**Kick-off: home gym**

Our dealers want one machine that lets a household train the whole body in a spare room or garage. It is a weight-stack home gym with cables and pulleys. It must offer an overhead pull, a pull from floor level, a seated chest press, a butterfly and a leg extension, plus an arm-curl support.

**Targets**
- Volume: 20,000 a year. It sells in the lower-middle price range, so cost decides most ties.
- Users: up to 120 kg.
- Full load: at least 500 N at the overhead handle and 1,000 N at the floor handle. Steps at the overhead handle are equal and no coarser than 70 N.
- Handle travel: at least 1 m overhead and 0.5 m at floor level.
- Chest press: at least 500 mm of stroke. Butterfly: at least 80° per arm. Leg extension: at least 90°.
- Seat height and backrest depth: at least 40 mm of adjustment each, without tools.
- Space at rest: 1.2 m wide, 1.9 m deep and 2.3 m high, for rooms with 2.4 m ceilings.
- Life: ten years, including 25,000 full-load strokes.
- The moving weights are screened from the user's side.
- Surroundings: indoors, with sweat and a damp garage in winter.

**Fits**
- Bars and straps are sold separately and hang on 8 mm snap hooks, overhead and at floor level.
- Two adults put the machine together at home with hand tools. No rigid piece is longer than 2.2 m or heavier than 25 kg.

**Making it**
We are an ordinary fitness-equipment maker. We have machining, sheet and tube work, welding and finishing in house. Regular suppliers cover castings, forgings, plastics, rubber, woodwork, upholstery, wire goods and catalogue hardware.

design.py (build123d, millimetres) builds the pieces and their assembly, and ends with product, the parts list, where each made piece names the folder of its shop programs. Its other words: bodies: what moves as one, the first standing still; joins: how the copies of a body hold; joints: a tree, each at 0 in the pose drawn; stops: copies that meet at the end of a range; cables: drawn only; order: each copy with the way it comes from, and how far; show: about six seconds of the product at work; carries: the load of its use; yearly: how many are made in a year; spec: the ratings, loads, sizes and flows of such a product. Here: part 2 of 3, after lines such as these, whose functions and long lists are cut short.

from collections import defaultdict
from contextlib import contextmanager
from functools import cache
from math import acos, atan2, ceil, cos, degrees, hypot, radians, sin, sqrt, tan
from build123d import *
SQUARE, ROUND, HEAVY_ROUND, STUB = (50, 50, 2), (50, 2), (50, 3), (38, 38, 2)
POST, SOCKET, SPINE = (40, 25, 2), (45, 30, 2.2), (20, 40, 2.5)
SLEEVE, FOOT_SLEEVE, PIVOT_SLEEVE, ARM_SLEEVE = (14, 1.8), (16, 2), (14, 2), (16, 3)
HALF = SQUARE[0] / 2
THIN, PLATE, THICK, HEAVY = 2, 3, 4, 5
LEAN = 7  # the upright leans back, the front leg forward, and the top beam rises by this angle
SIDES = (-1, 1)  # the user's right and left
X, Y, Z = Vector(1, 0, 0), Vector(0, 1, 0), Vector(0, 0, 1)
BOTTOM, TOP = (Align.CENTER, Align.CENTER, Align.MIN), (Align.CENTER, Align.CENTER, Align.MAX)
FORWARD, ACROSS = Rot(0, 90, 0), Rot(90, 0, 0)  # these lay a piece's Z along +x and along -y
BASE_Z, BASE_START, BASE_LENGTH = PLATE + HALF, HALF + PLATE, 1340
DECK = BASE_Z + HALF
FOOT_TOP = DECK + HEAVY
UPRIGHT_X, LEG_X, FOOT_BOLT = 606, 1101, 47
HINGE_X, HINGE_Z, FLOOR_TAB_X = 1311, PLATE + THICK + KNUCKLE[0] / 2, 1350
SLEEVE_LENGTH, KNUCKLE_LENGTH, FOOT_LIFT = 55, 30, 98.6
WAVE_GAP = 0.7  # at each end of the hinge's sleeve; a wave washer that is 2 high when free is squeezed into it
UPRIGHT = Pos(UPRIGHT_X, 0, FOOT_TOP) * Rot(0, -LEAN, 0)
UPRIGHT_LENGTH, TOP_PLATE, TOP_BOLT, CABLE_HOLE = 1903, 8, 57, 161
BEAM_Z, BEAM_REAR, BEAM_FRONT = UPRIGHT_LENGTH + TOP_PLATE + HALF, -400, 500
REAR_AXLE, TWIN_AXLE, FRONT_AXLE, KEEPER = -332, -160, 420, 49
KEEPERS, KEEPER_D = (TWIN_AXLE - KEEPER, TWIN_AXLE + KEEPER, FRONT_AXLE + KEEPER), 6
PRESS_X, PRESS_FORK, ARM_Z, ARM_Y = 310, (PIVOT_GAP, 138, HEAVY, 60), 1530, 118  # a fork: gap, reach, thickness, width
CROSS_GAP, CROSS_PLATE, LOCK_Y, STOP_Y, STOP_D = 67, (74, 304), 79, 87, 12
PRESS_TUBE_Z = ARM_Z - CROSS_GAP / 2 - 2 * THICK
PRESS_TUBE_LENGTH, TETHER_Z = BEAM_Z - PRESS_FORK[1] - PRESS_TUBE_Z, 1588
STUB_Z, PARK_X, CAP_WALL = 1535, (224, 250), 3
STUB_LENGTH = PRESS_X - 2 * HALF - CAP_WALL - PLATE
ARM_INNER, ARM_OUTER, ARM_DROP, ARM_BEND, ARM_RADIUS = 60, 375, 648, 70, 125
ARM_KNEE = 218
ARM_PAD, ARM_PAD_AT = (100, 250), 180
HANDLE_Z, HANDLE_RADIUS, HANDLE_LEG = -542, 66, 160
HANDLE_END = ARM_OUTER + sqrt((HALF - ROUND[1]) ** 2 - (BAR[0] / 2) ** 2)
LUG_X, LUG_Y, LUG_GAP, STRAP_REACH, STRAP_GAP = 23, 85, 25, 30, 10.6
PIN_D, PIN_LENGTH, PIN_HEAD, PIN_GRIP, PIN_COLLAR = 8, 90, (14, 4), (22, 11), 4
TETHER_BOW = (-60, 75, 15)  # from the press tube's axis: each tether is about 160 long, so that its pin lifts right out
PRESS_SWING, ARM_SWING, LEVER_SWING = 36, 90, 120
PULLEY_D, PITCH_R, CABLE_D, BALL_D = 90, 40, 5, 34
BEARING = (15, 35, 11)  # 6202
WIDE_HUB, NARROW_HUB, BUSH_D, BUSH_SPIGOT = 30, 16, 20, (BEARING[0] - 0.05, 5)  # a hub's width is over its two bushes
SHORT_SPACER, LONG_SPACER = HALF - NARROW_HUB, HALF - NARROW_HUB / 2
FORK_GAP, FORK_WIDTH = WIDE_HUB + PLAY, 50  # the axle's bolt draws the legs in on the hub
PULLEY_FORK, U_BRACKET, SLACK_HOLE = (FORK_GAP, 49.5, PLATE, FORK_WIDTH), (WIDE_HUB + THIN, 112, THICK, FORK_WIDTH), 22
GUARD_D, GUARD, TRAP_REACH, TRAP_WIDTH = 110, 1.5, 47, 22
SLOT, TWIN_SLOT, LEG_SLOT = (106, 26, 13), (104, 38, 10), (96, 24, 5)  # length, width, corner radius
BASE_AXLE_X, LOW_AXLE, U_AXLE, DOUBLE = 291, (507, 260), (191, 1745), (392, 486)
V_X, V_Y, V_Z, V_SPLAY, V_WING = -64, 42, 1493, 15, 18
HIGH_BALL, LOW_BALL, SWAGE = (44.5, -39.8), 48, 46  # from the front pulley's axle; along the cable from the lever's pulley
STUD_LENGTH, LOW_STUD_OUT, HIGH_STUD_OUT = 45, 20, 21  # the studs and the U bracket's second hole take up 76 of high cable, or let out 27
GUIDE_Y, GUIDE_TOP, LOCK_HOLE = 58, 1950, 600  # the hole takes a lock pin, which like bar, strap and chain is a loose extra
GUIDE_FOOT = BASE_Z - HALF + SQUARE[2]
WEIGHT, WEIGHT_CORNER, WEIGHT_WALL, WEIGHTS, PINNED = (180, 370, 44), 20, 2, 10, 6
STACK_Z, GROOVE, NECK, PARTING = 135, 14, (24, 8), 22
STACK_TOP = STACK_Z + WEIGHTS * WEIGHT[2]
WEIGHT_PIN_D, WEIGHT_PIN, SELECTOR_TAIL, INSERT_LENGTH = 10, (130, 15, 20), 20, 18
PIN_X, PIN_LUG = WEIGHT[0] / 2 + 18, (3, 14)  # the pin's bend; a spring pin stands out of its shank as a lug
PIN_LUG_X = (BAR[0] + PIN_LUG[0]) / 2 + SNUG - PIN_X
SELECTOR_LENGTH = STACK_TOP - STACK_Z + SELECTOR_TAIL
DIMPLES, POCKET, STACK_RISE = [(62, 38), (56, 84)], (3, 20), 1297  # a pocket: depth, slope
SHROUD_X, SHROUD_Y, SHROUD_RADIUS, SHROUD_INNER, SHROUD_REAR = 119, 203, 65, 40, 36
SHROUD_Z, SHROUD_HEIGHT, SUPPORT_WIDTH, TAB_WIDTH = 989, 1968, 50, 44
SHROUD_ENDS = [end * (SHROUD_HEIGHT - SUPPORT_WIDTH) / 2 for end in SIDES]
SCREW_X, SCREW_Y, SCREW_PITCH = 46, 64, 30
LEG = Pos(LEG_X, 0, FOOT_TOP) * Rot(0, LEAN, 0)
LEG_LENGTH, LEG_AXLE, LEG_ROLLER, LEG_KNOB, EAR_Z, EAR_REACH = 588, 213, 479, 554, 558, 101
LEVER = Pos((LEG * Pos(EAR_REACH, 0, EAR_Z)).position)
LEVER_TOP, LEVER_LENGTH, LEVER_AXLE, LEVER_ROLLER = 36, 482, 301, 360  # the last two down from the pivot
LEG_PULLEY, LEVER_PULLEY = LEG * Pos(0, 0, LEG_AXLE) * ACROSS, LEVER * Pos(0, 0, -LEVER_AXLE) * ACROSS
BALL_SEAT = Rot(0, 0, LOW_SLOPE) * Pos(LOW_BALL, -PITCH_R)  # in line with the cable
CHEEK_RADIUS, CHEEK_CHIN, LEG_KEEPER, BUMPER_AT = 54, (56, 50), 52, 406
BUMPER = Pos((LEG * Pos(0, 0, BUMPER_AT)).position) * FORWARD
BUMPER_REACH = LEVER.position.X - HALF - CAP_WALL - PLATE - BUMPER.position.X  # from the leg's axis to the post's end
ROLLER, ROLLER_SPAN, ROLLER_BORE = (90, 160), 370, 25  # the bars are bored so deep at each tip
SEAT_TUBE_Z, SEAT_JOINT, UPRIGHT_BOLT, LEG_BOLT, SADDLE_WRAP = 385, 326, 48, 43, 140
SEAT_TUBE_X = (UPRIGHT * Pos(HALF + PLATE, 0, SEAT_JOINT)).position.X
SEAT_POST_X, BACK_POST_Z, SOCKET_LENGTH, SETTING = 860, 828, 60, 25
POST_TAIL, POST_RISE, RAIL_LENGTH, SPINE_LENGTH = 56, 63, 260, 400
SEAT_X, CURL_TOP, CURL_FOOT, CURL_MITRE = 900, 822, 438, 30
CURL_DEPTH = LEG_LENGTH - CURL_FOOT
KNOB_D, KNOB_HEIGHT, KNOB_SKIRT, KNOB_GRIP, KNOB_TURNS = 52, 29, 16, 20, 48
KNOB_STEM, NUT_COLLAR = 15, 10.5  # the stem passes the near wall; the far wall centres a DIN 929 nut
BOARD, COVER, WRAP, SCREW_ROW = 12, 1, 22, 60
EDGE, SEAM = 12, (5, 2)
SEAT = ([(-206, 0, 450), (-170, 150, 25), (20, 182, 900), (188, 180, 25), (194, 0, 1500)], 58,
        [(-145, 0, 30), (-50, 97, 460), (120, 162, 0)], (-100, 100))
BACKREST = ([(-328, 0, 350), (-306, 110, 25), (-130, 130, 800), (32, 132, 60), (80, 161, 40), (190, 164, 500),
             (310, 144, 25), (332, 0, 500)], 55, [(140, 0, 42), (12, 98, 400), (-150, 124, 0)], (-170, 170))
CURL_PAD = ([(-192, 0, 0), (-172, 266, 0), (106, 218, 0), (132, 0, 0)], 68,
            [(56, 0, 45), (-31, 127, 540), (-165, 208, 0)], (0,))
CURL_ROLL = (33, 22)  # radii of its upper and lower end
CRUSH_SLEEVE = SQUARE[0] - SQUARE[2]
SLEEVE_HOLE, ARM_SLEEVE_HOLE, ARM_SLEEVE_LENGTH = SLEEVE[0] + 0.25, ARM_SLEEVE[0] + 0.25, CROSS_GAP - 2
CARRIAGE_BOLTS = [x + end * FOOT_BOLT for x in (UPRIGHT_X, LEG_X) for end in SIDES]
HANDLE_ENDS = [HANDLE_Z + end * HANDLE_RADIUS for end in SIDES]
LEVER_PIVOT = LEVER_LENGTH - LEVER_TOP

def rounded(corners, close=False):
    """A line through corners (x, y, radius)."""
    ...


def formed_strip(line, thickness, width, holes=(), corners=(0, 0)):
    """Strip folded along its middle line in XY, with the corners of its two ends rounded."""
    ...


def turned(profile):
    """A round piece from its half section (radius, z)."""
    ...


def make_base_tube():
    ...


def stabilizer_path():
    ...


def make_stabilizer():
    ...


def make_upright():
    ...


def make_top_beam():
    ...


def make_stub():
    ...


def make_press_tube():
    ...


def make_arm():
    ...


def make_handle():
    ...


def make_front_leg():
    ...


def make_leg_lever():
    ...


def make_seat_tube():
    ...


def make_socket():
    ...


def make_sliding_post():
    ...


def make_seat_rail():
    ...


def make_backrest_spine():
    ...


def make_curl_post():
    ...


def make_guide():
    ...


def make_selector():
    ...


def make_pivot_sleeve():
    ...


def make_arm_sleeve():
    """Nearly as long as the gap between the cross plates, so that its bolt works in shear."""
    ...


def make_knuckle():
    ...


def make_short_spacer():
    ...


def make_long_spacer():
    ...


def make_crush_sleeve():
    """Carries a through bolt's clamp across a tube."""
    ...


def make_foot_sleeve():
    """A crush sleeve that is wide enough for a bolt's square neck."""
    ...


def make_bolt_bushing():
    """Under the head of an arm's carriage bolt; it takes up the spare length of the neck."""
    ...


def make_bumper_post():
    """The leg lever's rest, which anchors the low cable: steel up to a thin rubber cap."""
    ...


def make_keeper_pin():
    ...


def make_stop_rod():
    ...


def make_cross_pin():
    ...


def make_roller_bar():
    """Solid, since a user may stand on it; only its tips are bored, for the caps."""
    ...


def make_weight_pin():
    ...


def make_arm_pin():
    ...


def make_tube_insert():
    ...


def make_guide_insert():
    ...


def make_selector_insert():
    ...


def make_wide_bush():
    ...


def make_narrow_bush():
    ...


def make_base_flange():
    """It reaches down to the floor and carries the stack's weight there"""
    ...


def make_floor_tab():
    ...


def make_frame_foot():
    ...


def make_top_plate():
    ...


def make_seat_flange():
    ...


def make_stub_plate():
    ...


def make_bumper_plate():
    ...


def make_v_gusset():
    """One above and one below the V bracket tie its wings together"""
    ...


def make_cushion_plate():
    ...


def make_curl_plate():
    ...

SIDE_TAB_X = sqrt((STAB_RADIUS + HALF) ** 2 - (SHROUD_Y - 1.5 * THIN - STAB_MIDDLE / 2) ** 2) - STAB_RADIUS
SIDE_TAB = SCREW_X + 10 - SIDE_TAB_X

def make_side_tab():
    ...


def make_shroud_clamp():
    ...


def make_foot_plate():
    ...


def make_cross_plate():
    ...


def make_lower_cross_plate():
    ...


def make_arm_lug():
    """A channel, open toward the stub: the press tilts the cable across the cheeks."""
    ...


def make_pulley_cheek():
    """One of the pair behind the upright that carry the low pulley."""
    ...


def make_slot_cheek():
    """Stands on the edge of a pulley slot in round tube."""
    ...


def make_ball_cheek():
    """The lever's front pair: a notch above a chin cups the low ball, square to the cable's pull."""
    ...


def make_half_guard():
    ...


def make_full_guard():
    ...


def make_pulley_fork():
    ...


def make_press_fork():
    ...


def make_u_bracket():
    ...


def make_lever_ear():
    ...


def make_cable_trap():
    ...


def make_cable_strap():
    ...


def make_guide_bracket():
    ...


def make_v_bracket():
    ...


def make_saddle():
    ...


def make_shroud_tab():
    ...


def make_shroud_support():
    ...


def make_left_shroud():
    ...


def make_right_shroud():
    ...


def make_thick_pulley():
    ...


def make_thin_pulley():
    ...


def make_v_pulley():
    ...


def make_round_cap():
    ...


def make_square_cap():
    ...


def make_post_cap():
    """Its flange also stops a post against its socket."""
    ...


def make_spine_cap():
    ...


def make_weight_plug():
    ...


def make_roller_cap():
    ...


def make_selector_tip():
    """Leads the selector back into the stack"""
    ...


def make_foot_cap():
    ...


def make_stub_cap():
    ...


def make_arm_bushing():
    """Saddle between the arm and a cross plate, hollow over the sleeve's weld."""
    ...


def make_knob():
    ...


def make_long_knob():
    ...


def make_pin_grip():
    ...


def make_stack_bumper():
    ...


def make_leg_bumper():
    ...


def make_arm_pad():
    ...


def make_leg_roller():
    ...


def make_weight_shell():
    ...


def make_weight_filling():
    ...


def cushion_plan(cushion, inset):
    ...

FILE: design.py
def cushion_body(cushion, inset):
    """The upholstered shape with its V seam, or what lies so far inside it."""
    half, high, seam, _ = cushion
    low, top = inset - COVER, high - inset
    with BuildPart() as body:
        if cushion is CURL_PAD:  # rolled at both ends, and flat at the sides
            for (*start, _), (*end, _), side in ((half[1], half[2], -1), (half[0], half[3], 0), (half[1], half[2], 1)):
                start, end = (Vector(x, side * (y - inset)) for x, y in (start, end))
                with BuildSketch(Plane(start, x_dir=end - start, z_dir=(end - start).cross(Z))):
                    far, (upper, lower) = (end - start).length - inset, (r - inset for r in CURL_ROLL)
                    add(Face(rounded([(inset, low, upper), (far, low, lower), (far, top, lower), (inset, top, upper)], close=True)))
            loft()
            fillet([edge for face in body.faces().sort_by(Axis.Y)[:: len(body.faces()) - 1] for edge in face.edges()], EDGE - inset)
        else:
            with BuildSketch(Plane.XY.offset(low)):
                add(cushion_plan(cushion, inset))
            extrude(amount=top - low)
            fillet(body.edges().filter_by(Axis.Z, reverse=True), EDGE - inset)
        with BuildSketch(Plane.XY.offset(high)):
            SlotArc(rounded([*((x, -y, r) for x, y, r in seam[:0:-1]), *seam]), SEAM[0] + 2 * inset)
        extrude(amount=-SEAM[1] - inset, mode=Mode.SUBTRACT)
    return body.part


def screw_spots(cushion):
    return [(x, side * SCREW_ROW) for x in cushion[3] for side in SIDES]


def board(cushion):
    with BuildPart() as piece:
        with BuildSketch():
            add(cushion_plan(cushion, BOARD + 2))
            with Locations(*screw_spots(cushion)):
                Circle(7.5 / 2, mode=Mode.SUBTRACT)
        extrude(amount=BOARD)
    return piece.part


def foam(cushion):
    with BuildPart() as piece:
        add(cushion_body(cushion, COVER))
        extrude(cushion_plan(cushion, BOARD + 2), BOARD, dir=Z, mode=Mode.SUBTRACT)
        with Locations(*((x, y, BOARD) for x, y in screw_spots(cushion))):  # room for the T-nuts
            Cylinder(10, 4, mode=Mode.SUBTRACT)
    return piece.part


def cover(cushion):
    with BuildPart() as piece:
        add(cushion_body(cushion, 0))
        add(cushion_body(cushion, COVER), mode=Mode.SUBTRACT)
        with BuildSketch():
            add(cushion_plan(cushion, BOARD + WRAP))
        extrude(amount=COVER, both=True, mode=Mode.SUBTRACT)
    return piece.part


def make_seat_board():
    return board(SEAT)


def make_seat_foam():
    return foam(SEAT)


def make_seat_cover():
    return cover(SEAT)


def make_backrest_board():
    return board(BACKREST)


def make_backrest_foam():
    return foam(BACKREST)


def make_backrest_cover():
    return cover(BACKREST)


def make_curl_board():
    return board(CURL_PAD)


def make_curl_foam():
    return foam(CURL_PAD)


def make_curl_cover():
    return cover(CURL_PAD)


# ---- Bought parts. Bolts are class 8.8 unless named otherwise; sockets, recesses and prongs are left off

HEXAGONS = {8: (13, 5.3, 6.8, 9.2), 10: (16, 6.4, 8.4, 11.4), 12: (18, 7.5, 10.8, 0)}  # flats, head, nut, locknut
WASHERS = {4: (4.3, 9, 0.8), 8: (8.4, 16, 1.6), 10: (10.5, 20, 2), 12: (13.5, 44, 4)}
WELD_NUT, WAVE_WASHER, BARREL = (14, 6.5), (10.5, 20, 0.5), (10, 63)
DOMES = {4: (8, 3.1), 4.2: (8, 3.5), 6: (10.5, 3.3), 10: (17.5, 5.5)}


def hexagon(flats, high):
    with BuildPart() as prism:
        with BuildSketch():
            RegularPolygon(flats / 2, 6, major_radius=False)
        extrude(amount=high)
    return prism.part


def hex_bolt(d, length):
    with BuildPart() as bolt:
        add(hexagon(*HEXAGONS[d][:2]))
        Cylinder(d / 2, length, align=TOP)
    return bolt.part


def nut(d, locking=False):
    flats, _, high, collar = HEXAGONS[d]
    with BuildPart() as piece:
        add(hexagon(flats, high))
        if locking:
            Cylinder(0.45 * flats, collar, align=BOTTOM)
        Hole(d / 2)
    return piece.part


def weld_nut():
    with BuildPart() as piece:
        add(hexagon(*WELD_NUT))
        Cylinder((NUT_COLLAR - 0.1) / 2, 0.8, align=TOP)
        Hole(8 / 2)
    return piece.part


def ring(bore, d, high):
    return turned([(bore / 2, 0), (d / 2, 0), (d / 2, high), (bore / 2, high)])


def dome_screw(d, length, head=None):
    across, high = head or DOMES[d]
    return turned([(0, -length), (d / 2, -length), (d / 2, 0), (across / 2, 0), (across / 2, 0.25 * high),
                   (0.4 * across, 0.7 * high), (0.2 * across, high), (0, high)])

def carriage_bolt(d, length, head, neck):
    with BuildPart() as bolt:
        add(dome_screw(d, length, head))
        Box(d, d, neck, align=TOP)
    return bolt.part


def barrel_bolt():
    """A plain axle under a button head, tapped M6 at its end."""
    with BuildPart() as bolt:
        add(dome_screw(*BARREL))
        with Locations((0, 0, -BARREL[1])):
            Cylinder(6 / 2, 20, align=BOTTOM, mode=Mode.SUBTRACT)
    return bolt.part


def cable_eye(thickness, bore=8.6):
    """An eye about Z, with its swage along +X."""
    with BuildPart() as eye:
        with Locations((SWAGE / 2, 0, 0)):
            Cylinder(4.9, SWAGE, rotation=(0, 90, 0))
        Cylinder(11.5, thickness)
        Hole(bore / 2)
    return eye.part


def cable_ball():
    with BuildPart() as ball:
        Sphere(BALL_D / 2)
        Cylinder(CABLE_D / 2 + 0.3, BALL_D, rotation=(0, 90, 0), mode=Mode.SUBTRACT)
        with Locations((-BALL_D / 2, 0, 0)):  # it sits over the eye's swage
            Cylinder(5.8, BALL_D - 6, rotation=(0, 90, 0), mode=Mode.SUBTRACT)
    return ball.part

def cable_stud(d):
    with BuildPart() as stud:
        add(hex_bolt(d, STUD_LENGTH))
        Cylinder(4.9, 32, align=BOTTOM)
    return stud.part


def tee_nut():
    return turned([(3, -9), (3.75, -9), (3.75, 0), (9.5, 0), (9.5, 1.2), (3, 1.2)])


def staple():
    return formed_strip([(-5, -10, 0), (-5, 0.3, 0.5), (5, 0.3, 0.5), (5, -10, 0)], 0.6, 1.2)


# ---- Assembly: each copy is fitted in its turn, and noted with its body, its joins and its way in

places, bodies, steps, moving_now = defaultdict(list), defaultdict(list), [[]], ["frame"]
joins, joints, sheaves = [], [], {}
FLIP, UPEND = Rot(180, 0, 0), Rot(0, -90, 0)  # Z down; X up


def direction(place, way):
    return (Location(place.position).inverse() * place * Pos(way)).position


def fit(piece, place, way=Z, travel=100, step=None, **joined):
    """Fits a copy, which comes from its own direction way, and gives its name."""
    places[piece].append(place)
    copy = f"{piece}-{len(places[piece])}"
    bodies[moving_now[-1]].append(copy)
    steps[-1].append({"put": [copy], **(step or {"from": direction(place, way), "travel": travel})} if steps[-1] else {"put": [copy]})
    for kind, others in joined.items():
        joins.extend([copy, other, kind] for other in ([others] if isinstance(others, str) else others))
    return copy


@contextmanager
def aside(name, way=Z, travel=300, **step):
    """What is fitted inside is put together on the bench, and then comes from way."""
    steps.append([])
    yield
    group = {"group": name, "steps": steps.pop()}
    steps[-1] += [group, {"put": ["@" + name], **(step or {"from": way, "travel": travel})} if steps[-1] else {"put": ["@" + name]}]


@contextmanager
def moving(body, kind=None, place=None, axis=Z, **words):
    """What is fitted inside belongs to that body; kind gives it a joint on the body round it."""
    if kind:
        joints.append({"name": body, "type": kind, "on": moving_now[-1], "moves": body, "at": place.position,
                       "axis": direction(place, axis), **words})
    moving_now.append(body)
    yield
    moving_now.pop()


def bolt_up(bolt, place, grip, nut_name, under_head=(), under_nut=(), **step):
    """A bolt from +Z through a grip about the origin; the layers are (piece, thickness, turn)."""
    for end, layers, last in ((Location(), under_head, bolt), (FLIP, under_nut, nut_name)):
        z = grip / 2
        for piece, thickness, turn in layers:
            fit(piece, place * Rot(0, 0, turn) * end * Pos(0, 0, z), travel=20)
            z += thickness
        fit(last, place * end * Pos(0, 0, z), travel=int(bolt.split("x")[-1]) + 2 if last == bolt else 25)


W8, W10 = [("Washer M8", WASHERS[8][2], 0)], [("Washer M10", WASHERS[10][2], 0)]


def sheave(name, piece, place, way, bush="Wide bush", travel=120, **step):
    """A pulley on its bearing and two bushes, which turns about the Z of place."""
    sheaves[name] = moving_now[-1], place
    with aside(name, direction(place, way), travel, **step):
        inner = fit("Bearing inner ring", place * Pos(0, 0, -BEARING[2] / 2))
        with moving(name, "hinge", place):
            outer = fit("Bearing outer ring", place * Pos(0, 0, -BEARING[2] / 2))
            steps[-1][:] = [{"put": [inner, outer]}]
            wheel = fit(piece, place, overmould=outer)
        for end in (Location(), FLIP):
            fit(bush, place * end * Pos(0, 0, BEARING[2] / 2), travel=20)
    return wheel


def axle_in_tube(name, place, spacer, length):
    """One spacer rides in on the bolt, and the other is slid over its end."""
    washer = WASHERS[10][2]
    with aside(f"{name} axle", direction(place, Z), 72):
        fit("Bolt M10x70", place * Pos(0, 0, HALF + washer))
        fit("Washer M10", place * Pos(0, 0, HALF), -Z, 72)
        fit(spacer, place * Pos(0, 0, HALF - length), -Z, 72)
    for piece, z in ((spacer, HALF - length), ("Washer M10", HALF), ("Locknut M10", HALF + washer)):
        fit(piece, place * FLIP * Pos(0, 0, z), travel=40)


def sheave_in_tube(name, place, way):
    wheel = sheave(name, "Thick pulley", place, way, "Narrow bush", path=[direction(place, way * 110), Y * -600])
    axle_in_tube(name, place, "Long spacer", LONG_SPACER)
    return wheel


def sheave_in_fork(name, place, turn):
    """turn: the way that the fork opens and the half guards point, about the axle."""
    sheave(name, "Thick pulley", place, X.rotate(Axis.Z, turn), travel=80)
    guards = [("Half guard", GUARD, turn)]
    bolt_up("Bolt M10x55", place, FORK_GAP + 2 * PLATE, "Locknut M10", guards, guards)


def cheeks(axle, tube, piece="Slot cheek", thickness=PLATE):
    """A pair, on the side toward the X of axle."""
    return [fit(piece, axle * Pos(0, 0, z), X, 40, weld=tube) for z in (LEG_SLOT[1] / 2, -LEG_SLOT[1] / 2 - thickness)]


def shroud_place(side, z):
    return Pos(0, 0, SHROUD_Z + z) * (FLIP if side < 0 else Location())


def shroud_tabs(z, tube):
    for side in SIDES:
        fit("Shroud tab", shroud_place(side, z), Y, 40, weld=tube)


def locking_knob(name, piece, place, post):
    """Locks the last joint: the bolt passes through one of the post's three holes into the weld nut, and the stem clamps the post to the far wall."""
    joint = joints[-1]
    # The bolt leaves its nut after eight turns and is then pulled out; the screw joint runs on for that pull
    with aside(name, direction(place, Z), 70), moving(name, "screw", place, pitch=1.25, range=[0, 360 * KNOB_TURNS], comes_out=True):
        stud = fit("Bolt M8x80", place * Pos(0, 0, KNOB_GRIP))
        grip = fit(piece, place, overmould=stud)
    joint |= {"holds_by": [grip, post], "after": {name: 360 * KNOB_TURNS}}


def upholster(name, cushion, place):
    """Board, T-nuts, foam and cover are made up first, and then screwed to their frame."""
    with aside(f"{name} cushion", direction(place, Z), 150):
        wood = fit(f"{name} board", place)
        for x, y in screw_spots(cushion):
            fit("T-nut M6", place * Pos(x, y, BOARD), travel=20, press=wood)
        fit(f"{name} foam", place, glue=wood)
        fit(f"{name} cover", place)
        rim = cushion_plan(cushion, BOARD + WRAP - 8).wire()
        for k in range(8):
            spot = (k + 0.5) / 8
            fit("Staple", place * Location(Plane(rim @ spot - Z * COVER, x_dir=rim % spot, z_dir=Z.cross(rim % spot))), Y, 20)
    for x, y in screw_spots(cushion):
        fit("Screw M6x16", place * Pos(x, y, -HEAVY) * FLIP, travel=20)


def rollers(middle, tube):
    for end in (Location(), FLIP):
        fit("Leg roller", middle * end * Pos(0, 0, ROLLER_SPAN / 2 - ROLLER[1]), travel=ROLLER[1] + 10, press=tube)
        fit("Roller cap", middle * end * Pos(0, 0, ROLLER_SPAN / 2), travel=30, press=tube)


def ball_end(name, place):
    """The stop ball, and the eye that is swaged on behind it; the cable runs off along +X."""
    ball = fit("Cable ball", place, -X)
    # The eye has no bearing: it turns only as its cable twists
    with moving(name, "hinge", place * Pos(-8, 0, 0), X, slack=True):
        fit("Cable eye", place * Pos(-SWAGE - 3, 0, 0), -X)
    return ball


def on_beam(x):
    return UPRIGHT * Pos(x, 0, BEAM_Z) * ACROSS


# All welds are MIG fillets; each frame is powder-coated after welding, before its caps go in.
# Pivots run greased on plain shanks, and their locknuts are run up only until the end play is gone.
# Pulley axles clamp steel on steel and are tightened to 35 N m, so that the bushes and not the bolts take the bending;
# M10 bolts that clamp spacers or crush sleeves, axles too, get only 20 N m.
# Screws in the guides' and handles' inserts get thread locker.
HINGE = Pos(HINGE_X, 0, HINGE_Z) * ACROSS
BASE_AXLE = Pos(BASE_AXLE_X, 0, DECK + PULLEY_FORK[1])
with aside("base"):
    base = fit("Base tube", Pos(BASE_START, 0, BASE_Z) * FORWARD)
    fit("Base flange", Pos(HALF, 0, DECK / 2) * FORWARD, -Z, weld=base)
    fit("Floor tab", Pos(FLOOR_TAB_X, 0, 0), -Z, weld=base)
    fit("Pivot sleeve", HINGE * Pos(0, 0, -SLEEVE_LENGTH / 2), weld=base)
    fit("Pulley fork", BASE_AXLE * UPEND, X, weld=base)
    shroud_tabs(SHROUD_ENDS[0], base)
    fit("Square cap", Pos(BASE_START + BASE_LENGTH, 0, BASE_Z) * FORWARD, press=base)
    for x in CARRIAGE_BOLTS:
        fit("Elevator bolt M8x70", Pos(x, 0, PLATE) * FLIP)
        fit("Foot sleeve", Pos(x, 0, DECK - CRUSH_SLEEVE))

# Turned up, the foot plate leans on the leg lever, and two wave washers keep it there
with aside("foot plate", X, 200), moving("foot plate", "hinge", HINGE, range=[0, FOOT_LIFT], holds_by=["Wave washer-1", "Knuckle-1"]):
    foot_plate = fit("Foot plate", Pos(HINGE_X, 0, PLATE))
    for end in (Location(), FLIP):
        fit("Knuckle", HINGE * end * Pos(0, 0, SLEEVE_LENGTH / 2 + WAVE_GAP), weld=foot_plate)
for end in (Location(), FLIP):
    fit("Wave washer", HINGE * end * Pos(0, 0, SLEEVE_LENGTH / 2 + (WAVE_GAP - WAVE_WASHER[2]) / 2), -X, 40)
bolt_up("Bolt M10x130", HINGE, SLEEVE_LENGTH + 2 * (WAVE_GAP + KNUCKLE_LENGTH), "Locknut M10")

with aside("stabilizer", -X, 100):
    stabilizer = fit("Stabilizer", Pos(0, 0, BASE_Z))
    for side in SIDES:
        fit("Side tab", shroud_place(side, SHROUD_ENDS[0]) * Pos(SIDE_TAB_X + SIDE_TAB / 2, SHROUD_Y - THIN / 2) * ACROSS, X, weld=stabilizer)
    for end, side in enumerate(SIDES):
        fit("Foot cap", Pos(0, 0, BASE_Z) * Location(Plane(stabilizer_path() @ end, x_dir=Z, z_dir=(stabilizer_path() % end) * side)), press=stabilizer)
for side in SIDES:
    with aside(f"guide {side}"):
        guide = fit("Guide", Pos(0, side * GUIDE_Y, GUIDE_FOOT))
        fit("Guide insert", Pos(0, side * GUIDE_Y, GUIDE_TOP), weld=guide)
    fit("Crush sleeve", Pos(-HALF, side * GUIDE_Y, BASE_Z) * FORWARD, -Z, 60)
    bolt_up("Bolt M10x70", Pos(PLATE / 2, side * GUIDE_Y, BASE_Z) * FORWARD, 2 * HALF + PLATE, "Locknut M10", (), W10)

LOW_PULLEY = Pos(LOW_AXLE[0], 0, LOW_AXLE[1]) * ACROSS
BACK_POST = UPRIGHT * Pos(0, 0, BACK_POST_Z) * FORWARD
STUB_END = UPRIGHT * Pos(HALF + STUB_LENGTH, 0, STUB_Z) * FORWARD
with aside("upright"):
    upright = fit("Upright", UPRIGHT)
    fit("Frame foot", Pos(UPRIGHT_X, 0, DECK), -Z, weld=upright)
    fit("Top plate", UPRIGHT * Pos(0, 0, UPRIGHT_LENGTH), weld=upright)
    stub = fit("Stub", STUB_END * Pos(0, 0, -STUB_LENGTH), weld=upright)
    fit("Stub plate", STUB_END, weld=stub)
    v_bracket = fit("V bracket", UPRIGHT * Pos(0, 0, V_Z), -X, weld=upright)
    for end in (Location(), FLIP):
        fit("V gusset", UPRIGHT * Pos(0, 0, V_Z) * end * Pos(0, 0, FORK_WIDTH / 2), -X, weld=v_bracket)
    fit("Socket", BACK_POST * Pos(0, 0, -SOCKET_LENGTH / 2), weld=upright)
    fit("Weld nut M8", BACK_POST * ACROSS * Pos(0, 0, HALF), weld=upright)
    for z in (FORK_GAP / 2, -FORK_GAP / 2 - PLATE):
        fit("Pulley cheek", LOW_PULLEY * Pos(0, 0, z), -X, weld=upright)
    stub_cap = fit("Stub cap", STUB_END * Pos(0, 0, PLATE), press=stub)

with aside("front leg"):
    leg = fit("Front leg", LEG)
    fit("Frame foot", Pos(LEG_X, 0, DECK), -Z, weld=leg)
    fit("Weld nut M8", LEG * Pos(HALF, 0, LEG_KNOB) * FORWARD, weld=leg)
    for end in (Location(), FLIP):
        fit("Lever ear", LEG * Pos(0, 0, EAR_Z) * end, Y, weld=leg)
    fit("Keeper pin", LEG_PULLEY * Pos(0, -LEG_KEEPER), weld=leg)
    for turn in (0, 180):
        cheeks(LEG_PULLEY * Rot(0, 0, turn), leg)
    bumper_post = fit("Bumper post", BUMPER * Pos(0, 0, BUMPER_REACH) * Rot(0, 180, 0), -Z, weld=leg)
    fit("Bumper plate", BUMPER * Pos(0, 0, BUMPER_REACH), weld=bumper_post)
    leg_bumper = fit("Leg bumper", BUMPER * Pos(0, 0, BUMPER_REACH + PLATE), press=bumper_post)

SEAT_POST = Pos(SEAT_POST_X, 0, SEAT_TUBE_Z)
with aside("seat tube", Z, 400):
    seat_tube = fit("Seat tube", Pos(SEAT_TUBE_X, 0, SEAT_TUBE_Z) * FORWARD)
    fit("Seat flange", UPRIGHT * Pos(HALF, 0, SEAT_JOINT) * FORWARD, -Z, weld=seat_tube)
    fit("Saddle", LEG * Pos(0, 0, SEAT_JOINT) * Rot(0, 0, 180), -X, weld=seat_tube)
    fit("Socket", SEAT_POST * Pos(0, 0, -SOCKET_LENGTH / 2), weld=seat_tube)
    fit("Weld nut M8", SEAT_POST * ACROSS * Pos(0, 0, HALF), weld=seat_tube)
SLEEVE_SEAT = sqrt((HALF - ROUND[1]) ** 2 - (SLEEVE[0] / 2) ** 2)  # where a crush sleeve meets the leg's rear wall
for end in SIDES:
    fit("Crush sleeve", UPRIGHT * Pos(-HALF, 0, SEAT_JOINT + end * UPRIGHT_BOLT) * FORWARD, -Z, 60)
    bolt_up("Bolt M8x65", UPRIGHT * Pos(PLATE / 2, 0, SEAT_JOINT + end * UPRIGHT_BOLT) * FORWARD, 2 * HALF + PLATE, "Locknut M8", (), W8)
    joint, grip = LEG * Pos(0, 0, SEAT_JOINT + end * LEG_BOLT), HALF + PLATE - SLEEVE_SEAT + CRUSH_SLEEVE
    fit("Crush sleeve", joint * Pos(-SLEEVE_SEAT, 0, 0) * FORWARD, travel=60)
    bolt_up("Bolt M8x70", joint * Pos(grip / 2 - HALF - PLATE, 0, 0) * UPEND, grip, "Locknut M8", (), W8)
for x in CARRIAGE_BOLTS:
    fit("Washer M8", Pos(x, 0, FOOT_TOP), travel=20)
    fit("Locknut M8", Pos(x, 0, FOOT_TOP + WASHERS[8][2]), travel=20)


def weight(level):
    place = Pos(0, 0, STACK_Z + level * WEIGHT[2])
    with aside(f"weight {level + 1}", Z, GUIDE_TOP):
        shell = fit("Weight shell", place)
        fit("Weight filling", place, step={"in_place": "poured"})
        fit("Weight plug", place * Pos(0, WEIGHT[1] / 2 + NECK[1], PARTING) * Rot(-90, 0, 0), press=shell)
    return shell


for side in SIDES:
    fit("Stack bumper", Pos(0, side * GUIDE_Y, DECK), travel=GUIDE_TOP)
resting = [weight(level) for level in range(WEIGHTS - PINNED)]
STACK, PIN_PLACE = Pos(0, 0, STACK_TOP), Pos(PIN_X, 0, STACK_TOP - PINNED * WEIGHT[2] + GROOVE / 2)
with moving("stack", "slide", STACK, range=[0, STACK_RISE], holds_by="load"):
    lifted = [weight(level) for level in range(WEIGHTS - PINNED, WEIGHTS - 1)]
    with aside("selector", Z, SELECTOR_LENGTH + 30):
        selector = fit("Selector", STACK * Pos(0, 0, -SELECTOR_LENGTH))
        fit("Selector insert", STACK, weld=selector)
        fit("Cross pin", STACK * Pos(0, 0, GROOVE / 2 - WEIGHT[2]) * FORWARD, weld=selector)
        fit("Selector tip", STACK * Pos(0, 0, -SELECTOR_LENGTH) * FLIP, press=selector)
    lifted.append(weight(WEIGHTS - 1))
    # The pin goes in with its leg up, and is then turned down: the leg's weight keeps the lug up in the weight's recess
    with aside("weight pin", turn={"at": PIN_PLACE.position, "axis": X, "angle": 180}, path=[X * 200]):
        with moving("weight pin", "turn-slide", PIN_PLACE, X, range={"slide": [0, WEIGHT_PIN[0]], "turn": [0, 180]},
                    after={"weight pin.turn": 180}, comes_out=True, holds_by="hand"):
            weight_pin = fit("Weight pin", PIN_PLACE)
            fit("Pin lug", PIN_PLACE * Pos(PIN_LUG_X, 0, (PIN_LUG[1] - WEIGHT_PIN_D) / 2), travel=20, press=weight_pin)
    fit("Large washer M12", STACK)
    fit("Nut M12", STACK * Pos(0, 0, WASHERS[12][2]))
    STACK_STUD = STACK * Pos(0, 0, HIGH_STUD_OUT)
    high_stud = fit("High cable stud", STACK_STUD)
joins += [[upper, lower, "rests"] for pile in (resting, lifted) for lower, upper in zip(pile, pile[1:])]

with aside("top frame"):
    beam = fit("Top beam", UPRIGHT * Pos(BEAM_REAR, 0, BEAM_Z) * FORWARD)
    fit("Pivot sleeve", on_beam(PRESS_X) * Pos(0, 0, -SLEEVE_LENGTH / 2), weld=beam)
    for x in KEEPERS:
        fit("Keeper pin", on_beam(x), weld=beam)
    for side in SIDES:
        fit("Guide bracket", Pos(0, side * GUIDE_Y, GUIDE_TOP) * ACROSS, Z * -side, weld=beam)
    shroud_tabs(SHROUD_ENDS[1], beam)
    fit("Square cap", UPRIGHT * Pos(BEAM_FRONT, 0, BEAM_Z) * FORWARD, press=beam)
    fit("Square cap", UPRIGHT * Pos(BEAM_REAR, 0, BEAM_Z) * UPEND, press=beam)
for side in SIDES:
    fit("Crush sleeve", UPRIGHT * Pos(side * TOP_BOLT, 0, BEAM_Z + HALF) * FLIP, -Z, 60)
    bolt_up("Bolt M10x80", UPRIGHT * Pos(side * TOP_BOLT, 0, BEAM_Z - TOP_PLATE / 2), 2 * HALF + TOP_PLATE, "Locknut M10", W10)
    fit("Bolt M10x25", Pos(0, side * GUIDE_Y, GUIDE_TOP + PLATE))

LEVER_ROLLERS = LEVER * Pos(0, 0, -LEVER_ROLLER) * ACROSS
with aside("leg lever", X, 200), moving("leg lever", "hinge", LEVER, -Y, range=[0, LEVER_SWING], holds_by="load"):
    lever = fit("Leg lever", LEVER * Pos(0, 0, -LEVER_PIVOT))
    fit("Pivot sleeve", LEVER * ACROSS * Pos(0, 0, -SLEEVE_LENGTH / 2), weld=lever)
    lever_bar = fit("Roller bar", LEVER_ROLLERS * Pos(0, 0, -ROLLER_SPAN / 2), travel=ROLLER_SPAN, weld=lever)
    cheeks(LEVER_PULLEY * Rot(0, 0, 180), lever)
    ball_cheeks = cheeks(LEVER_PULLEY, lever, "Ball cheek", THICK)
    fit("Round cap", LEVER * Pos(0, 0, LEVER_TOP), press=lever)
    fit("Round cap", LEVER * Pos(0, 0, -LEVER_PIVOT) * FLIP, press=lever)
for piece, end in (("Barrel bolt", Location()), ("Barrel screw", FLIP)):  # the screw seats on the barrel, and leaves the ears free
    fit(piece, LEVER * ACROSS * end * Pos(0, 0, BARREL[1] / 2), travel=BARREL[1] + 2)

PRESS = UPRIGHT * Pos(PRESS_X, 0, 0)
with aside("pivot frame", direction(UPRIGHT, X), 300), moving("press", "hinge", on_beam(PRESS_X), range=[0, PRESS_SWING], holds_by="load"):
    press_tube = fit("Press tube", PRESS * Pos(0, 0, PRESS_TUBE_Z))
    upper = fit("Cross plate", PRESS * Pos(0, 0, ARM_Z + CROSS_GAP / 2), -Z, weld=press_tube)
    stop_rods = [fit("Stop rod", PRESS * Pos(HALF + STOP_D / 2, side * STOP_Y, ARM_Z), -Z, weld=upper) for side in SIDES]
    fit("Lower cross plate", PRESS * Pos(0, 0, ARM_Z - CROSS_GAP / 2 - THICK), -Z, weld=[press_tube, *stop_rods])
    fit("Press fork", PRESS * Pos(0, 0, BEAM_Z) * UPEND, X, weld=press_tube)
    fit("Round cap", PRESS * Pos(0, 0, PRESS_TUBE_Z) * FLIP, press=press_tube)
bolt_up("Bolt M10x90", on_beam(PRESS_X), PRESS_FORK[0] + 2 * PRESS_FORK[2], "Locknut M10")

NAMES = {-1: "right", 1: "left"}
arms, grips, eyes, tethers = {}, {}, {}, []

for side, x in zip(SIDES, PARK_X):
    name, park = f"{NAMES[side]} pin", UPRIGHT * Pos(x, 0, STUB_Z + STUB[0] / 2 + PIN_COLLAR)
    with aside(name, direction(park, Z), 100), moving(name, "slide", park, range=[0, PIN_LENGTH - 2 * PIN_COLLAR], comes_out=True):
        pin = fit("Arm pin", park)
        grips[side] = fit("Pin grip", park, overmould=pin)
    anchor = PRESS * Pos(0, side * HALF, TETHER_Z) * Rot(-90 * side, 0, 0)
    with moving("press"):
        fit("Tapping screw 4.2x16", anchor)
    bow = PRESS * Pos(TETHER_BOW[0], side * TETHER_BOW[1], TETHER_Z + TETHER_BOW[2])
    tethers.append([[name, (park * Pos(0, side * PIN_GRIP[0] / 2)).position, Y * side], ["press", bow.position, direction(UPRIGHT, X)],
                    ["press", (anchor * Pos(-4, 0, 2)).position, direction(UPRIGHT, X - Y * side).normalized()]])

for side in SIDES:
    name, pivot = f"{NAMES[side]} arm", PRESS * Pos(0, side * ARM_Y, ARM_Z) * Rot(0, 0, 90 * side)
    strap = PRESS * Pos(-LUG_Y, side * (ARM_Y + LUG_X), ARM_Z) * Rot(0, 0, 180 + side * V_SPLAY)
    with moving("press"):  # the curl pad stops the arms at 63 degrees, and is taken out for their whole swing
        with aside(name, Y * side, 200), moving(name, "hinge", pivot, Z * -side, range=[0, ARM_SWING], holds_by="load",
                                                after={"curl knob": 360 * KNOB_TURNS, "curl pad": CURL_DEPTH}):
            arms[side] = arm = fit("Arm", pivot)
            fit("Arm sleeve", pivot * Pos(0, 0, -ARM_SLEEVE_LENGTH / 2), weld=arm)
            fit("Arm lug", pivot * Pos(LUG_X, side * LUG_Y) * Rot(0, 0, 90 * side) * (FLIP if side > 0 else Location()), X, weld=arm)
            pad = pivot * Pos(ARM_KNEE, 0, 0) * Rot(0, 90 + ARM_BEND, 0) * Pos(0, 0, ARM_PAD_AT)
            fit("Arm pad", pad, step={"along": arm}, press=arm)
            fit("Round cap", pivot * Pos(-ARM_INNER, 0, 0) * UPEND, press=arm)
            fit("Round cap", pivot * Pos(ARM_OUTER, 0, -ARM_DROP) * FLIP, press=arm)
            with aside(f"{NAMES[side]} handle", Y * -side, 60):
                handle = fit("Handle", pivot * Pos(HANDLE_END, 0, HANDLE_Z))
                for z in HANDLE_ENDS:
                    fit("Tube insert", pivot * Pos(HANDLE_END, 0, z) * FORWARD, weld=handle)
            for z in HANDLE_ENDS:
                fit("Washer M10", pivot * Pos(ARM_OUTER + HALF, 0, z) * FORWARD)
                fit("Button screw M10x25", pivot * Pos(ARM_OUTER + HALF + WASHERS[10][2], 0, z) * FORWARD)
            for end in (Location(), FLIP):
                fit("Arm bushing", pivot * end)
            with moving(f"{NAMES[side]} strap", "hinge", strap, Z * side, slack=True):
                fit("Cable strap", strap, X)
                eye = strap * Pos(STRAP_REACH, 0, 0) * ACROSS
                fit("Arm cable eye", eye, X)
                bolt_up("Bolt M8x25", eye * (FLIP if side < 0 else Location()), STRAP_GAP + 2 * THIN, "Locknut M8")
                eyes[side] = f"{NAMES[side]} strap", eye * Pos(SWAGE, 0, 0)
            bolt_up("Bolt M10x55", strap, LUG_GAP + 2 * PLATE, "Locknut M10")
        bolt_up("Carriage bolt M10x95", pivot, CROSS_GAP + 2 * THICK, "Locknut M10", [("Bolt bushing", THICK, 0)], W10)

# Each cable is laid round a pulley as that goes in; the order lists only its end fittings
# The arm cable's pulleys
for side in SIDES:
    wing = UPRIGHT * Location(Plane((V_X, side * V_Y, V_Z), x_dir=X.rotate(Axis.Z, side * V_SPLAY), z_dir=(Y * side).rotate(Axis.Z, side * V_SPLAY)))
    axle = wing * Pos(0, 0, HEAVY / 2 + GUARD + WIDE_HUB / 2)
    fit("Full guard", wing * Pos(0, 0, HEAVY / 2))
    sheave(f"{NAMES[side]} V pulley", "V pulley", axle, Z)
    fit("Cable trap", axle * Pos(0, 0, (WIDE_HUB + THIN) / 2) * Rot(0, 0, side * 10) * Rot(-90, 0, 0), -Y)
    fit("Full guard", axle * Pos(0, 0, WIDE_HUB / 2 + THIN))
    fit("Overhung bolt M10x65", axle * Pos(0, 0, WIDE_HUB / 2 + THIN + GUARD))
    fit("Locknut M10", wing * FLIP * Pos(0, 0, HEAVY / 2), step={"path": [direction(wing, Z * -26), direction(wing, X * -70)]})

FLOAT = Pos(DOUBLE[0], 0, DOUBLE[1]) * Rot(0, -LEAN, 0)
with aside("double bracket", -Y, 300), moving("double bracket", "cord", FLOAT, -Z, range=[-STACK_RISE / 4, 0]):
    upper = fit("Pulley fork", FLOAT * Pos(0, 0, PULLEY_FORK[1]) * Rot(0, 0, 90) * UPEND)
    fit("Pulley fork", FLOAT * Pos(0, 0, -PULLEY_FORK[1]) * FORWARD, X, weld=upper)
    sheave_in_fork("double upper pulley", FLOAT * Pos(0, 0, PULLEY_FORK[1]) * FORWARD, 180)
    sheave_in_fork("double lower pulley", FLOAT * Pos(0, 0, -PULLEY_FORK[1]) * ACROSS, -90)

# The low cable's pulleys
LOW_END = LEVER_PULLEY * BALL_SEAT * Rot(0, 0, 180)
with moving("leg lever"):
    sheave_in_tube("lever pulley", LEVER_PULLEY, X)
    with moving("low ball", "slide", LOW_END, -X, range=[0, STACK_RISE / 2], slack=True):
        low_ball = ball_end("low eye", LOW_END)
sheave_in_tube("leg pulley", LEG_PULLEY, -X)
sheave("low pulley", "Thick pulley", LOW_PULLEY, -X)
bolt_up("Bolt M10x50", LOW_PULLEY, FORK_GAP + 2 * PLATE, "Locknut M10")
sheave_in_fork("base pulley", BASE_AXLE * ACROSS, 90)

# The high cable's pulleys
HANGER = Pos(U_AXLE[0], 0, U_AXLE[1])
LOW_STUD = HANGER * Pos(0, 0, -U_BRACKET[1] - LOW_STUD_OUT) * FLIP
with aside("U bracket", -Y, 300), moving("U bracket", "cord", HANGER, -Z, range=[0, STACK_RISE / 2]):
    fit("U bracket", HANGER * UPEND)
    fit("Nut M8", HANGER * Pos(0, 0, -U_BRACKET[1]) * FLIP)
    fit("Low cable stud", LOW_STUD)
    fit("Washer M8", HANGER * Pos(0, 0, THICK - U_BRACKET[1]), travel=30)
    fit("Locknut M8", HANGER * Pos(0, 0, THICK - U_BRACKET[1] + WASHERS[8][2]), travel=30)
    fit("Cable trap", HANGER * Pos(0, WIDE_HUB / 2, 0) * UPEND * FLIP, X)
    sheave("U pulley", "Thick pulley", HANGER * Pos(0, -THIN / 2, 0) * ACROSS, Y)
    bolt_up("Bolt M10x60", HANGER * ACROSS, U_BRACKET[0] + 2 * THICK, "Locknut M10", *[[("Half guard", GUARD, 90)]] * 2)
sheave_in_tube("front pulley", on_beam(FRONT_AXLE), Y)
rear_pulley = sheave_in_tube("rear pulley", on_beam(REAR_AXLE), Y)
TWIN = on_beam(TWIN_AXLE)
for side in SIDES:
    sheave(f"{NAMES[side]} twin pulley", "Thin pulley", TWIN * Pos(0, 0, -side * NARROW_HUB / 2), Y, "Narrow bush")
axle_in_tube("twin pulleys", TWIN, "Short spacer", SHORT_SPACER)
HIGH_END = Pos((on_beam(FRONT_AXLE) * Pos(*HIGH_BALL)).position) * UPEND * ACROSS
with moving("high ball", "cord", HIGH_END, -X, range=[0, STACK_RISE]):
    high_ball = ball_end("high eye", HIGH_END)

# Seats, rollers and shrouds
POST_RANGE = [SOCKET_LENGTH / 2 - POST_RISE, POST_TAIL - SOCKET_LENGTH / 2]
for name, cushion, post, rail, cap, length, deep, shift in (
        ("Backrest", BACKREST, BACK_POST, "Backrest spine", "Spine cap", SPINE_LENGTH, SPINE[0], 0),
        ("Seat", SEAT, SEAT_POST, "Seat rail", "Post cap", RAIL_LENGTH, POST[0], SEAT_X - SEAT_POST_X)):
    middle = post * Pos(shift, 0, POST_RISE + deep / 2)
    with moving(name.lower(), "slide", post, range=POST_RANGE):
        with aside(name, direction(post, Z), 100):
            tube = fit(rail, middle * FORWARD * Pos(0, 0, -length / 2))
            slider = fit("Sliding post", post * Pos(0, 0, -POST_TAIL), -Z, weld=tube)
            for x in cushion[3]:
                fit("Cushion plate", middle * Pos(x, 0, deep / 2), weld=tube)
            for end in (FORWARD, UPEND):
                fit(cap, middle * end * Pos(0, 0, length / 2), press=tube)
            upholster(name, cushion, middle * Pos(0, 0, deep / 2 + HEAVY))
        fit("Post cap", post * Pos(0, 0, -POST_TAIL) * FLIP, step={"path": [direction(post, Z * -20), Y * -300]}, press=slider)
    locking_knob(f"{name.lower()} knob", "Long knob", post * Rot(-90, 0, 0) * Pos(0, 0, HALF), slider)

LEG_ROLLERS = LEG * Pos(0, 0, LEG_ROLLER) * ACROSS
rollers(LEG_ROLLERS, fit("Roller bar", LEG_ROLLERS * Pos(0, 0, -ROLLER_SPAN / 2), travel=ROLLER_SPAN))
with moving("leg lever"):
    rollers(LEVER_ROLLERS, lever_bar)

CURL = LEG * Pos(0, 0, CURL_TOP) * Rot(0, CURL_MITRE, 0)
with aside("curl", direction(LEG, Z), 200), moving("curl pad", "slide", LEG * Pos(0, 0, LEG_KNOB), range=[0, CURL_DEPTH], comes_out=True):
    curl_post = fit("Curl post", LEG * Pos(0, 0, CURL_FOOT))
    fit("Curl plate", CURL, weld=curl_post)
    upholster("Curl", CURL_PAD, CURL * Pos(0, 0, HEAVY))
locking_knob("curl knob", "Knob", LEG * Pos(-HALF, 0, LEG_KNOB) * UPEND, curl_post)

for side in SIDES:
    fit(f"{NAMES[side].title()} shroud", shroud_place(side, 0), step={"path": [X * 25, Y * side * 500]})
    for z in SHROUD_ENDS:
        end, clamped = shroud_place(side, z), z > 0
        fit("Shroud support", end, X + Y, 30)
        if clamped:
            fit("Shroud clamp", end * Pos(SCREW_X, SHROUD_Y - THIN / 2) * ACROSS, travel=20)
        for up in SIDES:
            front = end * Pos(SHROUD_X + 1.5 * THIN, SCREW_Y, up * SCREW_PITCH / 2) * FORWARD
            outer = end * Pos(SCREW_X, SHROUD_Y + 1.5 * THIN, up * SCREW_PITCH / 2) * Rot(-90, 0, 0)
            for spot, screw in ((front, "Tapping screw 4.2x16"), (outer, "Screw M4x12" if clamped else "Tapping screw 4.2x16")):
                fit("Washer M4", spot, travel=20)
                fit(screw, spot * Pos(0, 0, WASHERS[4][2]), travel=20)


def reeve(start, pulleys, end):
    """A cable from one fitting (body, place) round pulleys (name, 1 if anticlockwise about its axle) to the other."""
    wraps = [[(start[0], start[1].position, None)], *([(None, sheaves[name][1].position, None)] for name, _ in pulleys), [(end[0], end[1].position, None)]]
    for _ in range(4):
        for k, (name, sense) in enumerate(pulleys, 1):
            body, place = sheaves[name]
            near = [(place.inverse() * Pos(point)).position for point in (wraps[k - 1][-1][1], wraps[k + 1][0][1])]
            on, off = (degrees(atan2(p.Y, p.X) + way * sense * acos(PITCH_R / hypot(p.X, p.Y))) for p, way in zip(near, (1, -1)))
            wrap = ((off - on) * sense + 30) % 360 - 30
            count = max(2 * ceil(wrap / 90), 0)
            spots = [place * Rot(0, 0, on + sense * wrap * n / max(count, 1)) * Pos(PITCH_R, 0) for n in range(count + 1)]
            wraps[k] = [(body, spot.position, direction(spot, Y * sense)) for spot in spots]
    points = [point for wrap in wraps for point in wrap]
    through = [[body, point, way or points[1 if k == 0 else -2][2]] for k, (body, point, way) in enumerate(points)]
    return {"d": CABLE_D, "finish": "black rubber", "through": through}


# 7x19 wire rope of 3.2 mm, coated to 5, that breaks above 8.5 kN; then the tethers of the two pins
cables = [
    reeve(("high ball", HIGH_END), [("front pulley", 1), ("left twin pulley", 1), ("U pulley", 1), ("right twin pulley", 1), ("rear pulley", 1)],
          ("stack", STACK_STUD * Pos(0, 0, 32))),
    reeve(("low ball", LOW_END), [("lever pulley", -1), ("leg pulley", -1), ("low pulley", -1), ("double lower pulley", 1), ("base pulley", -1)],
          ("U bracket", LOW_STUD * Pos(0, 0, 32))),
    reeve(eyes[-1], [("right V pulley", 1), ("double upper pulley", 1), ("left V pulley", 1)], eyes[1]),
    *({"d": 3, "finish": "black plastic", "through": through} for through in tethers),
]
cables[0]["through"].insert(1, ["frame", HIGH_END.position + Z * BALL_D / 2, Z])
for cable, name, place in ((0, "high eye", HIGH_END), (1, "low eye", LOW_END)):
    cables[cable]["through"].insert(0, [name, (place * Pos(-3, 0, 0)).position, direction(place, X)])
for cable, name, step, lead in ((0, "high ball", 1, 0), (0, "U bracket", -1, 6), (2, "double bracket", -1, 0)):
    through = cables[cable]["through"]  # each hangs where its cable passes a slot or trap
    leaves = through[[body for body, *_ in through].index(name) + step]
    leaves[1] += leaves[2] * lead
    next(joint for joint in joints if joint["name"] == name)["at"] = leaves[1]


# The cables tie the joints together: stack = high cable + 2 x (low cable + 2 x lift of the double bracket).
def stroke(high=0, low=0, lever=0, fly=0):
    """Where everything on the cables stands when a station is worked."""
    def drawn(fixed, before, after):
        return (after.position - fixed.position).length - (before.position - fixed.position).length

    def lug(fly):
        return PRESS * Pos(0, ARM_Y, ARM_Z) * Rot(0, 0, -fly) * Pos(-LUG_Y, LUG_X)

    swung = LEVER * Rot(0, -lever, 0) * Pos(0, 0, -LEVER_AXLE)
    kicked = drawn(LEG_PULLEY, LEVER_PULLEY, swung) + PITCH_R * radians(lever) + low  # the run between the two pulleys, and the wrap on them
    lift = drawn(sheaves["left V pulley"][1], lug(0), lug(fly))
    drop = kicked + 2 * lift
    rise = high + 2 * drop
    runs = {"front": -high, "left twin": -high, "U": -high - drop, "right twin": -rise, "rear": -rise, "lever": low, "leg": kicked,
            "low": kicked, "double lower": -kicked - lift, "base": drop, "right V": -lift, "left V": lift}
    return {"high ball": high, "low ball": low, "leg lever": lever, "right arm": fly, "left arm": fly,
            "right strap": fly, "left strap": fly, "double bracket": -lift, "U bracket": drop, "stack": rise,
            **{f"{name} pulley": degrees(run / PITCH_R) for name, run in runs.items()}}


def copies(piece, shape):
    return [place * shape for place in places[piece]]

if __name__ == "__main__":
    assembly = Compound(children=[
        *copies("Base tube", make_base_tube()),  # Base tube
        *copies("Stabilizer", make_stabilizer()),  # Stabilizer
        *copies("Upright", make_upright()),  # Upright
        *copies("Top beam", make_top_beam()),  # Top beam
        *copies("Stub", make_stub()),  # Stub
        *copies("Press tube", make_press_tube()),  # Press tube
        *copies("Arm", make_arm()),  # Arm
        *copies("Handle", make_handle()),  # Handle
        *copies("Front leg", make_front_leg()),  # Front leg
        *copies("Leg lever", make_leg_lever()),  # Leg lever
        *copies("Seat tube", make_seat_tube()),  # Seat tube
        *copies("Socket", make_socket()),  # Socket
        *copies("Sliding post", make_sliding_post()),  # Sliding post

        *copies("Seat rail", make_seat_rail()),  # Seat rail
        *copies("Backrest spine", make_backrest_spine()),  # Backrest spine
        *copies("Curl post", make_curl_post()),  # Curl post
        *copies("Guide", make_guide()),  # Guide
        *copies("Selector", make_selector()),  # Selector
        *copies("Roller bar", make_roller_bar()),  # Roller bar
        *copies("Pivot sleeve", make_pivot_sleeve()),  # Pivot sleeve
        *copies("Arm sleeve", make_arm_sleeve()),  # Arm sleeve
        *copies("Knuckle", make_knuckle()),  # Knuckle
        *copies("Short spacer", make_short_spacer()),  # Short spacer
        *copies("Long spacer", make_long_spacer()),  # Long spacer
        *copies("Crush sleeve", make_crush_sleeve()),  # Crush sleeve
        *copies("Foot sleeve", make_foot_sleeve()),  # Foot sleeve
        *copies("Bolt bushing", make_bolt_bushing()),  # Bolt bushing
        *copies("Bumper post", make_bumper_post()),  # Bumper post
        *copies("Keeper pin", make_keeper_pin()),  # Keeper pin
        *copies("Stop rod", make_stop_rod()),  # Stop rod
        *copies("Cross pin", make_cross_pin()),  # Cross pin
        *copies("Weight pin", make_weight_pin()),  # Weight pin
        *copies("Arm pin", make_arm_pin()),  # Arm pin
        *copies("Tube insert", make_tube_insert()),  # Tube insert
        *copies("Guide insert", make_guide_insert()),  # Guide insert
        *copies("Selector insert", make_selector_insert()),  # Selector insert
        *copies("Wide bush", make_wide_bush()),  # Wide bush
        *copies("Narrow bush", make_narrow_bush()),  # Narrow bush
        *copies("Base flange", make_base_flange()),  # Base flange
        *copies("Floor tab", make_floor_tab()),  # Floor tab
        *copies("Frame foot", make_frame_foot()),  # Frame foot
        *copies("Top plate", make_top_plate()),  # Top plate
        *copies("Seat flange", make_seat_flange()),  # Seat flange
        *copies("Stub plate", make_stub_plate()),  # Stub plate
        *copies("Bumper plate", make_bumper_plate()),  # Bumper plate
        *copies("V gusset", make_v_gusset()),  # V gusset
        *copies("Cushion plate", make_cushion_plate()),  # Cushion plate
        *copies("Curl plate", make_curl_plate()),  # Curl plate
        *copies("Side tab", make_side_tab()),  # Side tab
        *copies("Shroud clamp", make_shroud_clamp()),  # Shroud clamp
        *copies("Foot plate", make_foot_plate()),  # Foot plate
        *copies("Cross plate", make_cross_plate()),  # Cross plate
        *copies("Lower cross plate", make_lower_cross_plate()),  # Lower cross plate
        *copies("Lever ear", make_lever_ear()),  # Lever ear
        *copies("Arm lug", make_arm_lug()),  # Arm lug
        *copies("Pulley cheek", make_pulley_cheek()),  # Pulley cheek
        *copies("Slot cheek", make_slot_cheek()),  # Slot cheek
        *copies("Ball cheek", make_ball_cheek()),  # Ball cheek
        *copies("Pulley fork", make_pulley_fork()),  # Pulley fork
        *copies("Press fork", make_press_fork()),  # Press fork
        *copies("U bracket", make_u_bracket()),  # U bracket
        *copies("Cable trap", make_cable_trap()),  # Cable trap
        *copies("Cable strap", make_cable_strap()),  # Cable strap
        *copies("Guide bracket", make_guide_bracket()),  # Guide bracket
        *copies("V bracket", make_v_bracket()),  # V bracket
        *copies("Saddle", make_saddle()),  # Saddle
        *copies("Shroud tab", make_shroud_tab()),  # Shroud tab
        *copies("Shroud support", make_shroud_support()),  # Shroud support
        *copies("Left shroud", make_left_shroud()),  # Left shroud
        *copies("Right shroud", make_right_shroud()),  # Right shroud
        *copies("Thick pulley", make_thick_pulley()),  # Thick pulley
        *copies("Thin pulley", make_thin_pulley()),  # Thin pulley
        *copies("V pulley", make_v_pulley()),  # V pulley
        *copies("Half guard", make_half_guard()),  # Half guard
        *copies("Full guard", make_full_guard()),  # Full guard
        *copies("Round cap", make_round_cap()),  # Round cap
        *copies("Square cap", make_square_cap()),  # Square cap
        *copies("Post cap", make_post_cap()),  # Post cap
        *copies("Spine cap", make_spine_cap()),  # Spine cap
        *copies("Weight plug", make_weight_plug()),  # Weight plug
        *copies("Roller cap", make_roller_cap()),  # Roller cap
        *copies("Selector tip", make_selector_tip()),  # Selector tip
        *copies("Foot cap", make_foot_cap()),  # Foot cap
        *copies("Stub cap", make_stub_cap()),  # Stub cap
        *copies("Arm bushing", make_arm_bushing()),  # Arm bushing
        *copies("Knob", make_knob()),  # Knob
        *copies("Long knob", make_long_knob()),  # Long knob
        *copies("Pin grip", make_pin_grip()),  # Pin grip
        *copies("Stack bumper", make_stack_bumper()),  # Stack bumper
        *copies("Leg bumper", make_leg_bumper()),  # Leg bumper
        *copies("Arm pad", make_arm_pad()),  # Arm pad
        *copies("Leg roller", make_leg_roller()),  # Leg roller
        *copies("Weight shell", make_weight_shell()),  # Weight shell
        *copies("Weight filling", make_weight_filling()),  # Weight filling
        *copies("Seat board", make_seat_board()),  # Seat board
        *copies("Seat foam", make_seat_foam()),  # Seat foam
        *copies("Seat cover", make_seat_cover()),  # Seat cover
        *copies("Backrest board", make_backrest_board()),  # Backrest board
        *copies("Backrest foam", make_backrest_foam()),  # Backrest foam
        *copies("Backrest cover", make_backrest_cover()),  # Backrest cover
        *copies("Curl board", make_curl_board()),  # Curl board
        *copies("Curl foam", make_curl_foam()),  # Curl foam
        *copies("Curl cover", make_curl_cover()),  # Curl cover
        *copies("Bolt M10x25", hex_bolt(10, 25)),  # Bolt M10x25
        *copies("Bolt M10x50", hex_bolt(10, 50)),  # Bolt M10x50
        *copies("Bolt M10x55", hex_bolt(10, 55)),  # Bolt M10x55
        *copies("Bolt M10x60", hex_bolt(10, 60)),  # Bolt M10x60
        *copies("Bolt M10x70", hex_bolt(10, 70)),  # Bolt M10x70
